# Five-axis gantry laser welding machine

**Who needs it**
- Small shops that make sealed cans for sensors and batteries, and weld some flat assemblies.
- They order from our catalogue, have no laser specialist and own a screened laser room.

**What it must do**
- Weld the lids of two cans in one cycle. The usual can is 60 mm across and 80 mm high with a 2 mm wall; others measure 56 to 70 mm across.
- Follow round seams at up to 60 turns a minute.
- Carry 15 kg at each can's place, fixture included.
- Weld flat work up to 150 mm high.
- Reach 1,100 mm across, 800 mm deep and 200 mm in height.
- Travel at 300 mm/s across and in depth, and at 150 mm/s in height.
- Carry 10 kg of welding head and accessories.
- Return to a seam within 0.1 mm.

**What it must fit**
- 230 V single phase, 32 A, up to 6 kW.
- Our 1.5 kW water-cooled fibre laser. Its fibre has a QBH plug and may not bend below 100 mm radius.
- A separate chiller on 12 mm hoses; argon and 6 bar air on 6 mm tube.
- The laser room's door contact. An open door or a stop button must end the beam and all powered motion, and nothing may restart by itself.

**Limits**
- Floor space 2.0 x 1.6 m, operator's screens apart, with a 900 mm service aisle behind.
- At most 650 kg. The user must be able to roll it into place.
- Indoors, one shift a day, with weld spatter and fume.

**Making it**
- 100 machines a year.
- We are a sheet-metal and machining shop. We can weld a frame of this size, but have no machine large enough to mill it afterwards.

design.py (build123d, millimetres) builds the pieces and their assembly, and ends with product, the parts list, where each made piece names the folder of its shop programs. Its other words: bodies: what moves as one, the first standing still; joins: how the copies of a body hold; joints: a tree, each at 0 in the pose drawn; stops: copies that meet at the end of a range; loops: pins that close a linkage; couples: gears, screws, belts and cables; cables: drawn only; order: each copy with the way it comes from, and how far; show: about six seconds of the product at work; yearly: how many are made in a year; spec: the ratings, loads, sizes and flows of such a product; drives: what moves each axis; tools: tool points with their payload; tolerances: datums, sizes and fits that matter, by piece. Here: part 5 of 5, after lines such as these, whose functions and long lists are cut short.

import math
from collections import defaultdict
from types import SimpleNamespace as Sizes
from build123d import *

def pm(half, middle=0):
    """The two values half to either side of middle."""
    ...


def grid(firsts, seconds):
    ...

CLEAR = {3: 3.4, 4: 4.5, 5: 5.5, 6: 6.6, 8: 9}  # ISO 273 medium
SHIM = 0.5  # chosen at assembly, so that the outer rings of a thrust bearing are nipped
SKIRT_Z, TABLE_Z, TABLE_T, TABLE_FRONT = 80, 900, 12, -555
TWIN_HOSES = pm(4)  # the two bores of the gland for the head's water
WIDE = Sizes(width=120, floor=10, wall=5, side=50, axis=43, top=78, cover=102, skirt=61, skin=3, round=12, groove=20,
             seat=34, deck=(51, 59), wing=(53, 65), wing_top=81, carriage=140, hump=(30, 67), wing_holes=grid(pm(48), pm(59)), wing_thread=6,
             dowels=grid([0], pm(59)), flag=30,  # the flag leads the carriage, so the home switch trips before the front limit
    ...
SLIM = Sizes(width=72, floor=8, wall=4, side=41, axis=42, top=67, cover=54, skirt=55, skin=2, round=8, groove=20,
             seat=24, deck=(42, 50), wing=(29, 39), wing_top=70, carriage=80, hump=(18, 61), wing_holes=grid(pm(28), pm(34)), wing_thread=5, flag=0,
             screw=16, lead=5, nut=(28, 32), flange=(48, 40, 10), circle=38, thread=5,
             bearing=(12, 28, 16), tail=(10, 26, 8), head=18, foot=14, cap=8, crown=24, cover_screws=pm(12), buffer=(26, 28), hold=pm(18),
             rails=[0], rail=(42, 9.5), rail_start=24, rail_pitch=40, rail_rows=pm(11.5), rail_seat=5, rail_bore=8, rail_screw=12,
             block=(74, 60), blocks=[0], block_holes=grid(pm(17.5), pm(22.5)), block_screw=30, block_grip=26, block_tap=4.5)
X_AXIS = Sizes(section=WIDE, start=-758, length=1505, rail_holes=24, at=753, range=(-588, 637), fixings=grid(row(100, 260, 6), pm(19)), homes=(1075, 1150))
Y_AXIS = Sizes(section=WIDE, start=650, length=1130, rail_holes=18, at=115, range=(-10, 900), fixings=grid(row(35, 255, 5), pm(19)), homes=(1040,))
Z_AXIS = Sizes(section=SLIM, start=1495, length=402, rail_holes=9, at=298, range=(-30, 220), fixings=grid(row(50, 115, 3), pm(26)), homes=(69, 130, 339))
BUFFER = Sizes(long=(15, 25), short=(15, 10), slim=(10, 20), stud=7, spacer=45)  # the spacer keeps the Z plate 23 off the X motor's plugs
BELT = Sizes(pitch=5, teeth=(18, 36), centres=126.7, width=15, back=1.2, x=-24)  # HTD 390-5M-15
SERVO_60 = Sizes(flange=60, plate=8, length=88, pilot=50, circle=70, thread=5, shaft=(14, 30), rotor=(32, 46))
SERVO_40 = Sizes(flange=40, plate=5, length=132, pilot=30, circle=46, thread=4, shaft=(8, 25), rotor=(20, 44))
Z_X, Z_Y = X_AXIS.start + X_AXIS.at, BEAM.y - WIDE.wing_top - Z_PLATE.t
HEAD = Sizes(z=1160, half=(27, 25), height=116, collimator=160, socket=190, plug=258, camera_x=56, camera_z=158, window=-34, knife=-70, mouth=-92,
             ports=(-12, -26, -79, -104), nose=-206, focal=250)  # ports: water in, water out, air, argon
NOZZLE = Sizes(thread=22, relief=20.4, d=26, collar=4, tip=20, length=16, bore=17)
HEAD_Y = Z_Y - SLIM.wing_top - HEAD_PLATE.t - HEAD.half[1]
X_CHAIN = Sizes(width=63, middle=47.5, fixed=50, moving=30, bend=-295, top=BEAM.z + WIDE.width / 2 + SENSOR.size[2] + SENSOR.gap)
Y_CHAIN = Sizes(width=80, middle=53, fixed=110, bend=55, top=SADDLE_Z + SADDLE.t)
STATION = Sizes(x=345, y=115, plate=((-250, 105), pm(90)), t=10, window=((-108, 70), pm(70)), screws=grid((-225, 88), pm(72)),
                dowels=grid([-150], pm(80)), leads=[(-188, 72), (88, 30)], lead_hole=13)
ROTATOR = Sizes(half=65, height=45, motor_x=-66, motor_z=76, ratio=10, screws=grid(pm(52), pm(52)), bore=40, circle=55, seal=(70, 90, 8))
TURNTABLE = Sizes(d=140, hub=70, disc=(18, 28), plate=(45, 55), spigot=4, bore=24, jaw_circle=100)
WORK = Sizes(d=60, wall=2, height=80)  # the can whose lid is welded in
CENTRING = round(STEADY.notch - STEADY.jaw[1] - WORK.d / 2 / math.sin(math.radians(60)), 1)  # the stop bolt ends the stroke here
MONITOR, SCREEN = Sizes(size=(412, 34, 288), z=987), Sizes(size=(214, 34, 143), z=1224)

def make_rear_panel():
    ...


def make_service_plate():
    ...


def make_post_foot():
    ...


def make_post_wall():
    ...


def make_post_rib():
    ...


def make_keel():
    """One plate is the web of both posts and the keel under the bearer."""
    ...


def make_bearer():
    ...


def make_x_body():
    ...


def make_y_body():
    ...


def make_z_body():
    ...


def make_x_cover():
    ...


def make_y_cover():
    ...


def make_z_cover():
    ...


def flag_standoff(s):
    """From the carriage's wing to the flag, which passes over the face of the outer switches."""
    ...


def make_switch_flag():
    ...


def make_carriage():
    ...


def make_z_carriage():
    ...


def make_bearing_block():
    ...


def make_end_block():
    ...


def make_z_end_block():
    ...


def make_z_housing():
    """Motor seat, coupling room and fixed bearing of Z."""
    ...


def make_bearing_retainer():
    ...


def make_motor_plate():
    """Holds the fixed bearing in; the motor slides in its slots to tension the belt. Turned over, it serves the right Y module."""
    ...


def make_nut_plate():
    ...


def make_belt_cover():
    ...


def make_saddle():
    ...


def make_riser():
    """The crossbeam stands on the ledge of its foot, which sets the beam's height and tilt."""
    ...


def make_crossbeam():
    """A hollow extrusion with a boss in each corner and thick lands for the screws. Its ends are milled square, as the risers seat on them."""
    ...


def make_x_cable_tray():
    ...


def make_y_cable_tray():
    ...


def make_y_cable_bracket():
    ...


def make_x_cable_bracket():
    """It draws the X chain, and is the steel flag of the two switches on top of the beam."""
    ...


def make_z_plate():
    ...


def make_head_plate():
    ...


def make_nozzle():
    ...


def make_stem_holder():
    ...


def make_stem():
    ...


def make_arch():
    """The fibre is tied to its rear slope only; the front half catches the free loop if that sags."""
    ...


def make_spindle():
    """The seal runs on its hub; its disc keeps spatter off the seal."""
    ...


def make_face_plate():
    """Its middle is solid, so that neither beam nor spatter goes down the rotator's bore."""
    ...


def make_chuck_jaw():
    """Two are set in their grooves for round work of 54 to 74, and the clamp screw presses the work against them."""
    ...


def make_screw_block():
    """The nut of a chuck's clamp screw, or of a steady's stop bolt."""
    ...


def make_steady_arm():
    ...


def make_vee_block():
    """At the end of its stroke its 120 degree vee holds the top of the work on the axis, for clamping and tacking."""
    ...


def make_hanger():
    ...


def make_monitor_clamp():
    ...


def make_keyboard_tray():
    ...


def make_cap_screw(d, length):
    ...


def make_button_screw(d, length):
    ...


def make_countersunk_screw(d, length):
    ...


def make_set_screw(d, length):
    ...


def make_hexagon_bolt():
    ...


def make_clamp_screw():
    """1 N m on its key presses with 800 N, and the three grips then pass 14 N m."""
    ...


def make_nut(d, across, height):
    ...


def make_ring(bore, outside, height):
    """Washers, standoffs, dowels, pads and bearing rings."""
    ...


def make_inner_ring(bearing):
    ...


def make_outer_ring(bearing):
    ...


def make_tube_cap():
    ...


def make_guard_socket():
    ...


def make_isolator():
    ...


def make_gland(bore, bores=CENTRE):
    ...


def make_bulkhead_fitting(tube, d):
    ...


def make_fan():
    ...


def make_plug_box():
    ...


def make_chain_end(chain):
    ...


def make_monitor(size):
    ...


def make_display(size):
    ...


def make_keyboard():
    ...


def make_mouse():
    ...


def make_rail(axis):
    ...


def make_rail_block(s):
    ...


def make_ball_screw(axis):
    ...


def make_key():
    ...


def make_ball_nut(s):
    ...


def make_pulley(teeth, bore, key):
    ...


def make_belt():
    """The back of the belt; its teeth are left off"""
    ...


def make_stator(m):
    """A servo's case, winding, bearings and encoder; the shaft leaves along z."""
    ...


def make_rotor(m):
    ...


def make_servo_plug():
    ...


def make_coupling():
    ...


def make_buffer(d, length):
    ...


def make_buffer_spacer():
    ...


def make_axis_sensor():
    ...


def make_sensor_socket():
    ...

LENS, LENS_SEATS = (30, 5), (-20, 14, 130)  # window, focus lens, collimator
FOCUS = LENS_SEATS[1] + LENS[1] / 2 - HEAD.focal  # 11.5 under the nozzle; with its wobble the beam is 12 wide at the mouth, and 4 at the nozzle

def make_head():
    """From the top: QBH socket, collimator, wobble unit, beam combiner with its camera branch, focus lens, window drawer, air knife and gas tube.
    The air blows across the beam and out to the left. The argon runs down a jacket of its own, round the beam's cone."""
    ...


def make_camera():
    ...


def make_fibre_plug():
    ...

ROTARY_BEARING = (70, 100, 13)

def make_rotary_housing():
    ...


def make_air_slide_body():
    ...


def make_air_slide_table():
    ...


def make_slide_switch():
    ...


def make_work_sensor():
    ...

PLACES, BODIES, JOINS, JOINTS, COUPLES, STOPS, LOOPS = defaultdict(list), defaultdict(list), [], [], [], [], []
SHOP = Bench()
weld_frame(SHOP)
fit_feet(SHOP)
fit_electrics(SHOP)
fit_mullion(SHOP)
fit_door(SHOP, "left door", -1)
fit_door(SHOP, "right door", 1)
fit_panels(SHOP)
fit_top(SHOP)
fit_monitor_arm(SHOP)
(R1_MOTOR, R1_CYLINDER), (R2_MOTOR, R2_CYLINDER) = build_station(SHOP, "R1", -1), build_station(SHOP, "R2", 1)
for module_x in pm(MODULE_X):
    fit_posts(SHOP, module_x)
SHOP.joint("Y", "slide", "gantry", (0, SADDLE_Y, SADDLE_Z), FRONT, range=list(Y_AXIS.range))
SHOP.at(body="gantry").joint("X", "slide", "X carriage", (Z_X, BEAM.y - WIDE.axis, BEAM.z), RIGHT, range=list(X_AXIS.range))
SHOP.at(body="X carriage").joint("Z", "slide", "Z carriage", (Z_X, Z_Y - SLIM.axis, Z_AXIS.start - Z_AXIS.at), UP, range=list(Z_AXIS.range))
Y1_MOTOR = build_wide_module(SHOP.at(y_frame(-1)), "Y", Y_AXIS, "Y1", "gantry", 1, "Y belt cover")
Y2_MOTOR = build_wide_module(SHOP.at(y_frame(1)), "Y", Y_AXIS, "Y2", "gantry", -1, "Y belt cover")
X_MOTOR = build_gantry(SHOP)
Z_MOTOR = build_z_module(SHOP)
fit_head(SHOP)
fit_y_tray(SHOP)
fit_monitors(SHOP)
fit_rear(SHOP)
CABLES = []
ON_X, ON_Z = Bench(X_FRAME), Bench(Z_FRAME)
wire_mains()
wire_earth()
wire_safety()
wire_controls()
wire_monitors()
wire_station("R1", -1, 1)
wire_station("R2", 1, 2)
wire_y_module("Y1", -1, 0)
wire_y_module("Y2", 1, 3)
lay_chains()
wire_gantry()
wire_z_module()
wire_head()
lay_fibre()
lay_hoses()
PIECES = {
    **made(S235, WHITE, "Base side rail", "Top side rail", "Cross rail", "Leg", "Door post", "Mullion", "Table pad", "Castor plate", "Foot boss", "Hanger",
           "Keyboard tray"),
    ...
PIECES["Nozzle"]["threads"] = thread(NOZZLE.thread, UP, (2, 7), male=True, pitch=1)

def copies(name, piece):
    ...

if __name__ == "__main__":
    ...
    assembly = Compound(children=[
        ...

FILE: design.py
        *copies("Rotary housing", make_rotary_housing()),  # Rotary housing
        *copies("Rotary bearing outer ring", make_outer_ring(ROTARY_BEARING)),  # Rotary bearing outer ring
        *copies("Rotary bearing inner ring", make_inner_ring(ROTARY_BEARING)),  # Rotary bearing inner ring
        *copies("Servo 400 W stator", make_stator(SERVO_60)),  # Servo 400 W stator
        *copies("Servo 400 W rotor", make_rotor(SERVO_60)),  # Servo 400 W rotor
        *copies("Servo 400 W plug", make_servo_plug()),  # Servo 400 W plug
        *copies("Lip seal", make_ring(*ROTATOR.seal)),  # Lip seal
        *copies("Spindle", make_spindle()),  # Spindle
        *copies("Face plate", make_face_plate()),  # Face plate
        *copies("Chuck jaw", make_chuck_jaw()),  # Chuck jaw
        *copies("Screw block", make_screw_block()),  # Screw block
        *copies("Clamp screw", make_clamp_screw()),  # Clamp screw
        *copies("Thin nut M6", make_nut(6, 10, 3)),  # Thin nut M6
        *copies("Stop bolt", make_hexagon_bolt()),  # Stop bolt
        *copies("Air slide body", make_air_slide_body()),  # Air slide body
        *copies("Air slide table", make_air_slide_table()),  # Air slide table
        *copies("Air slide switch", make_slide_switch()),  # Air slide switch
        *copies("Steady arm", make_steady_arm()),  # Steady arm
        *copies("Vee block", make_vee_block()),  # Vee block
        *copies("Work sensor", make_work_sensor()),  # Work sensor
        *copies("Keel", make_keel()),  # Keel
        *copies("Post wall", make_post_wall()),  # Post wall
        *copies("Post rib", make_post_rib()),  # Post rib
        *copies("Post foot", make_post_foot()),  # Post foot
        *copies("Bearer", make_bearer()),  # Bearer
        *copies("Y body", make_y_body()),  # Y body
        *copies("Y rail", make_rail(Y_AXIS)),  # Y rail
        *copies("Rail block", make_rail_block(WIDE)),  # Rail block
        *copies("Axis sensor", make_axis_sensor()),  # Axis sensor
        *copies("Y ball screw", make_ball_screw(Y_AXIS)),  # Y ball screw
        *copies("Y ball nut", make_ball_nut(WIDE)),  # Y ball nut
        *copies("Carriage", make_carriage()),  # Carriage
        *copies("End block", make_end_block()),  # End block
        *copies("Tail bearing outer ring", make_outer_ring(WIDE.tail)),  # Tail bearing outer ring
        *copies("Tail bearing inner ring", make_inner_ring(WIDE.tail)),  # Tail bearing inner ring
        *copies("Buffer", make_buffer(*BUFFER.long)),  # Buffer
        *copies("Bearing block", make_bearing_block()),  # Bearing block
        *copies("Short buffer", make_buffer(*BUFFER.short)),  # Short buffer
        *copies("Bearing shim", make_ring(22, 31.9, SHIM)),  # Bearing shim
        *copies("Thrust bearing outer ring", make_outer_ring(WIDE.bearing)),  # Thrust bearing outer ring
        *copies("Thrust bearing inner ring", make_inner_ring(WIDE.bearing)),  # Thrust bearing inner ring
        *copies("Bearing lock nut", make_nut(14, 21, 7)),  # Bearing lock nut
        *copies("Key", make_key()),  # Key
        *copies("Motor plate", make_motor_plate()),  # Motor plate
        *copies("Nut plate", make_nut_plate()),  # Nut plate
        *copies("Motor pulley", make_pulley(BELT.teeth[0], 14, 5)),  # Motor pulley
        *copies("Screw pulley", make_pulley(BELT.teeth[1], 12, 4)),  # Screw pulley
        *copies("Belt", make_belt()),  # Belt
        *copies("Y belt cover", make_belt_cover()),  # Y belt cover
        *copies("Y cover", make_y_cover()),  # Y cover
        *copies("Sensor socket", make_sensor_socket()),  # Sensor socket
        *copies("Flag spacer", make_ring(CLEAR[3], 6, flag_standoff(WIDE))),  # Flag spacer
        *copies("Switch flag", make_switch_flag()),  # Switch flag
        *copies("Saddle", make_saddle()),  # Saddle
        *copies("Riser", make_riser()),  # Riser
        *copies("Crossbeam", make_crossbeam()),  # Crossbeam
        *copies("X body", make_x_body()),  # X body
        *copies("X rail", make_rail(X_AXIS)),  # X rail
        *copies("X ball screw", make_ball_screw(X_AXIS)),  # X ball screw
        *copies("X ball nut", make_ball_nut(WIDE)),  # X ball nut
        *copies("Buffer spacer", make_buffer_spacer()),  # Buffer spacer
        *copies("X belt cover", make_belt_cover()),  # X belt cover
        *copies("X cover", make_x_cover()),  # X cover
        *copies("X cable tray", make_x_cable_tray()),  # X cable tray
        *copies("X chain end", make_chain_end(X_CHAIN)),  # X chain end
        *copies("Plug box", make_plug_box()),  # Plug box
        *copies("Y cable bracket", make_y_cable_bracket()),  # Y cable bracket
        *copies("Y chain end", make_chain_end(Y_CHAIN)),  # Y chain end
        *copies("Z body", make_z_body()),  # Z body
        *copies("Z rail", make_rail(Z_AXIS)),  # Z rail
        *copies("Z rail block", make_rail_block(SLIM)),  # Z rail block
        *copies("Z ball screw", make_ball_screw(Z_AXIS)),  # Z ball screw
        *copies("Z ball nut", make_ball_nut(SLIM)),  # Z ball nut
        *copies("Z carriage", make_z_carriage()),  # Z carriage
        *copies("Z end block", make_z_end_block()),  # Z end block
        *copies("Z tail bearing outer ring", make_outer_ring(SLIM.tail)),  # Z tail bearing outer ring
        *copies("Z tail bearing inner ring", make_inner_ring(SLIM.tail)),  # Z tail bearing inner ring
        *copies("Z buffer", make_buffer(*BUFFER.slim)),  # Z buffer
        *copies("Z housing", make_z_housing()),  # Z housing
        *copies("Z bearing shim", make_ring(22, 27.9, SHIM)),  # Z bearing shim
        *copies("Z thrust bearing outer ring", make_outer_ring(SLIM.bearing)),  # Z thrust bearing outer ring
        *copies("Z thrust bearing inner ring", make_inner_ring(SLIM.bearing)),  # Z thrust bearing inner ring
        *copies("Bearing retainer", make_bearing_retainer()),  # Bearing retainer
        *copies("Z bearing lock nut", make_nut(12, 18, 6)),  # Z bearing lock nut
        *copies("Coupling", make_coupling()),  # Coupling
        *copies("Servo 100 W stator", make_stator(SERVO_40)),  # Servo 100 W stator
        *copies("Servo 100 W rotor", make_rotor(SERVO_40)),  # Servo 100 W rotor
        *copies("Servo 100 W plug", make_servo_plug()),  # Servo 100 W plug
        *copies("Z cover", make_z_cover()),  # Z cover
        *copies("Z flag spacer", make_ring(CLEAR[3], 6, flag_standoff(SLIM))),  # Z flag spacer
        *copies("Z plate", make_z_plate()),  # Z plate
        *copies("X cable bracket", make_x_cable_bracket()),  # X cable bracket
        *copies("Stem holder", make_stem_holder()),  # Stem holder
        *copies("Head plate", make_head_plate()),  # Head plate
        *copies("Welding head", make_head()),  # Welding head
        *copies("Head lens", make_ring(0, *LENS)),  # Head lens
        *copies("Camera", make_camera()),  # Camera
        *copies("Nozzle", make_nozzle()),  # Nozzle
        *copies("Fibre plug", make_fibre_plug()),  # Fibre plug
        *copies("Stem", make_stem()),  # Stem
        *copies("Arch", make_arch()),  # Arch
        *copies("Y cable tray", make_y_cable_tray()),  # Y cable tray
        *copies("Hanger", make_hanger()),  # Hanger
        *copies("Keyboard tray", make_keyboard_tray()),  # Keyboard tray
        *copies("Monitor clamp", make_monitor_clamp()),  # Monitor clamp
        *copies("Monitor", make_monitor(MONITOR.size)),  # Monitor
        *copies("Monitor glass", make_display(MONITOR.size)),  # Monitor glass
        *copies("Camera monitor", make_monitor(SCREEN.size)),  # Camera monitor
        *copies("Camera monitor glass", make_display(SCREEN.size)),  # Camera monitor glass
        *copies("Tube cap", make_tube_cap()),  # Tube cap
        *copies("Keyboard", make_keyboard()),  # Keyboard
        *copies("Mouse", make_mouse()),  # Mouse
        *copies("Service plate", make_service_plate()),  # Service plate
        *copies("Bulkhead fitting", make_bulkhead_fitting(6, 14)),  # Bulkhead fitting
        *copies("Thin nut M14", make_nut(14, 21, 7)),  # Thin nut M14
        *copies("Hose gland", make_gland(12)),  # Hose gland
        *copies("Twin hose gland", make_gland(6, grid(TWIN_HOSES, [0]))),  # Twin hose gland
        *copies("Mains gland", make_gland(14)),  # Mains gland
        *copies("Gland nut", make_nut(25, 30, 4)),  # Gland nut
        *copies("Guard socket", make_guard_socket()),  # Guard socket
        *copies("Isolator", make_isolator()),  # Isolator
        *copies("Rear panel", make_rear_panel()),  # Rear panel
        *copies("Fan", make_fan()),  # Fan
        *copies("Button screw M3x6", make_button_screw(3, 6)),  # Button screw M3x6
        *copies("Button screw M3x10", make_button_screw(3, 10)),  # Button screw M3x10
        *copies("Button screw M3x16", make_button_screw(3, 16)),  # Button screw M3x16
        *copies("Button screw M3x20", make_button_screw(3, 20)),  # Button screw M3x20
        *copies("Button screw M4x6", make_button_screw(4, 6)),  # Button screw M4x6
        *copies("Button screw M4x10", make_button_screw(4, 10)),  # Button screw M4x10
        *copies("Button screw M5x10", make_button_screw(5, 10)),  # Button screw M5x10
        *copies("Button screw M5x16", make_button_screw(5, 16)),  # Button screw M5x16
        *copies("Button screw M5x20", make_button_screw(5, 20)),  # Button screw M5x20
        *copies("Cap screw M3x10", make_cap_screw(3, 10)),  # Cap screw M3x10
        *copies("Cap screw M4x12", make_cap_screw(4, 12)),  # Cap screw M4x12
        *copies("Cap screw M4x16", make_cap_screw(4, 16)),  # Cap screw M4x16
        *copies("Cap screw M4x25", make_cap_screw(4, 25)),  # Cap screw M4x25
        *copies("Cap screw M4x30", make_cap_screw(4, 30)),  # Cap screw M4x30
        *copies("Cap screw M5x12", make_cap_screw(5, 12)),  # Cap screw M5x12
        *copies("Cap screw M5x16", make_cap_screw(5, 16)),  # Cap screw M5x16
        *copies("Cap screw M5x20", make_cap_screw(5, 20)),  # Cap screw M5x20
        *copies("Cap screw M5x25", make_cap_screw(5, 25)),  # Cap screw M5x25
        *copies("Cap screw M5x30", make_cap_screw(5, 30)),  # Cap screw M5x30
        *copies("Cap screw M5x40", make_cap_screw(5, 40)),  # Cap screw M5x40
        *copies("Cap screw M5x50", make_cap_screw(5, 50)),  # Cap screw M5x50
        *copies("Cap screw M5x55", make_cap_screw(5, 55)),  # Cap screw M5x55
        *copies("Cap screw M6x12", make_cap_screw(6, 12)),  # Cap screw M6x12
        *copies("Cap screw M6x16", make_cap_screw(6, 16)),  # Cap screw M6x16
        *copies("Cap screw M6x20", make_cap_screw(6, 20)),  # Cap screw M6x20
        *copies("Cap screw M6x25", make_cap_screw(6, 25)),  # Cap screw M6x25
        *copies("Cap screw M6x30", make_cap_screw(6, 30)),  # Cap screw M6x30
        *copies("Cap screw M6x45", make_cap_screw(6, 45)),  # Cap screw M6x45
        *copies("Cap screw M6x60", make_cap_screw(6, 60)),  # Cap screw M6x60
        *copies("Cap screw M8x16", make_cap_screw(8, 16)),  # Cap screw M8x16
        *copies("Cap screw M8x25", make_cap_screw(8, 25)),  # Cap screw M8x25
        *copies("Cap screw M8x35", make_cap_screw(8, 35)),  # Cap screw M8x35
        *copies("Cap screw M10x35", make_cap_screw(10, 35)),  # Cap screw M10x35
        *copies("Countersunk screw M8x20", make_countersunk_screw(8, 20)),  # Countersunk screw M8x20
        *copies("Countersunk screw M8x35", make_countersunk_screw(8, 35)),  # Countersunk screw M8x35
        *copies("Set screw M4x4", make_set_screw(4, 4)),  # Set screw M4x4
        *copies("Set screw M6x6", make_set_screw(6, 6)),  # Set screw M6x6
    ])

# Thrust: motor torque x belt ratio x 2 pi / lead, less the losses of belt and screw
DRIVES = [
    {"joint": "X", "by": X_MOTOR, "rated": 680, "peak": 2000, "speed": 300},
    {"joint": "Y", "by": Y1_MOTOR, "rated": 680, "peak": 2000, "speed": 300},
    {"joint": "Y", "by": Y2_MOTOR, "rated": 680, "peak": 2000, "speed": 300},
    {"joint": "Z", "by": Z_MOTOR, "rated": 360, "peak": 1070, "speed": 150, "brake": True},
    {"joint": "R1", "by": R1_MOTOR, "rated": 10, "peak": 30, "speed": 360},
    {"joint": "R2", "by": R2_MOTOR, "rated": 10, "peak": 30, "speed": 360},
    {"joint": "R1 steady", "by": R1_CYLINDER, "rated": 100, "peak": 130, "speed": 100},
    {"joint": "R2 steady", "by": R2_CYLINDER, "rated": 100, "peak": 130, "speed": 100},
]
OVER_STATIONS, SEAM_X = HEAD_Y - STATION.y, STATION.x + WORK.d / 2 - WORK.wall
SEAM_Z, CLEAR_Z = TABLE_Z + TURNTABLE.plate[1] + WORK.height - HEAD.z - FOCUS, 160

product = {
    "name": "5-axis gantry laser welding machine",
    "yearly": 100,
    "pieces": PIECES,
    "bodies": BODIES,
    "joins": JOINS,
    "joints": JOINTS,
    "stops": STOPS,
    "loops": LOOPS,
    "couples": COUPLES,
    "drives": DRIVES,
    "tools": [{"on": "Nozzle-1", "at": [Z_X, HEAD_Y, HEAD.z + FOCUS], "payload_kg": 10},
              *({"on": f"Face plate-{k}", "at": [x, STATION.y, TABLE_Z + TURNTABLE.plate[1]], "payload_kg": 15} for k, x in enumerate(pm(STATION.x), 1))],
    # Rails
    #   230 V 32 A, 6 mm2: gland > isolator > filter > main breaker C32 with 30 mA trip > the three breakers below
    #   230 V 25 A, 4 mm2: laser breaker > laser source (20 A)
    #   230 V 16 A, 1.5 mm2: drive breaker > contactors 1 and 2 in series > terminal block 1 > servo drives 1 to 6 (9 A in all at rated power)
    #   230 V 6 A, 0.75 mm2: control breaker > terminal block 2 > computer and both supplies (2.5 A)
    #   24 V 10 A, 1.5 mm2: supply > fuse block; from there 2 A and 0.5 mm2 each: safety relay, safe rail, IO board, computer's card, two fans
    #   24 V 2 A, safe rail: safety relay > terminal block 4 > the IO board's outputs, dump valve, light bars (1.2 A in all)
    #   12 V 5 A: supply > both monitors, and the computer's card, which feeds the camera
    #   Earth: the mains cable's earth core > stud on the service plate > terminal block 3 > electrical plate, frame, table and head plate
    # Loads and inputs
    #   Y1, R1, R2, Y2, X, Z motors and encoders: drives 1 to 6, each by a 7 mm power lead and a 6 mm encoder lead, unbroken from plug to plug
    #   Z brake (24 V 0.3 A): the IO board's brake output > drive 6's brake contact > Z power lead
    #   Limit and home switches: those of Y each on a plug of the IO board; those of X and Z each on a socket of their plug box, then by a 5 mm lead
    #   Work sensors, slide switches, start buttons, chiller alarm: each on a plug of the IO board; the board > the computer's card by a 6 mm lead
    #   Gas, air knife and two slide valves (24 V 2 W each): each on its own output of the IO board, by 3 mm leads
    #   Laser source: enable, modulation, 0 to 10 V power and alarm from the computer's welding card, by a 6 mm lead
    #   Wobble unit (24 V) and camera: the computer's card, by 5 mm leads
    #   Two stop buttons, key switch, reset button, two door switches, guard socket (room door, light curtain, further stops): safety relay.
    #     It drops both contactors, the drives' STO, the laser's interlock and the safe rail: the air is dumped, the gas shuts and the Z brake falls in
    #   Two fans (24 V 6 W) and two light bars, which warn that the laser is armed: each by a red and a black wire
    "cables": CABLES,
    "order": SHOP.steps,
    "show": [
        {"move": {"Z": CLEAR_Z}, "seconds": 1.1},
        {"move": {"X": -SEAM_X - Z_X, "Y": OVER_STATIONS, "R1 steady": CENTRING}, "seconds": 1.25},
        {"move": {"Z": SEAM_Z, "R1 steady": 0}, "seconds": 0.4},
        {"move": {"R1": 360, "R2 steady": CENTRING}, "seconds": 1, "steady": True},
        {"move": {"Z": CLEAR_Z}, "seconds": 0.4},
        {"move": {"X": SEAM_X - Z_X}, "seconds": 2.5},
        {"move": {"Z": SEAM_Z, "R2 steady": 0}, "seconds": 0.4},
        {"move": {"R2": 360}, "seconds": 1, "steady": True},
        {"move": {"X": 0, "Y": 600, "Z": CLEAR_Z}, "seconds": 1.3},
    ],
    "tolerances": {"together": [["Carriage", "Saddle"], ["Carriage", "Z plate"], ["Table", "Station plate"]]},
    "spec": {"grams": 550000, "volts": 230, "watts": 6000,
             "flows": [{"of": "argon", "bar": 0.2, "in": [Z_X + 32, HEAD_Y, HEAD.z + HEAD.ports[3]],
                        "out": [Z_X + 6, HEAD_Y, HEAD.z + HEAD.nose - NOZZLE.length + 1], "bore": 2.5},
                       {"of": "air", "bar": 6, "in": [Z_X + 32, HEAD_Y, HEAD.z + HEAD.ports[2]],
                        "out": [Z_X - 20, HEAD_Y, HEAD.z + HEAD.ports[2]], "bore": 3}]},
}
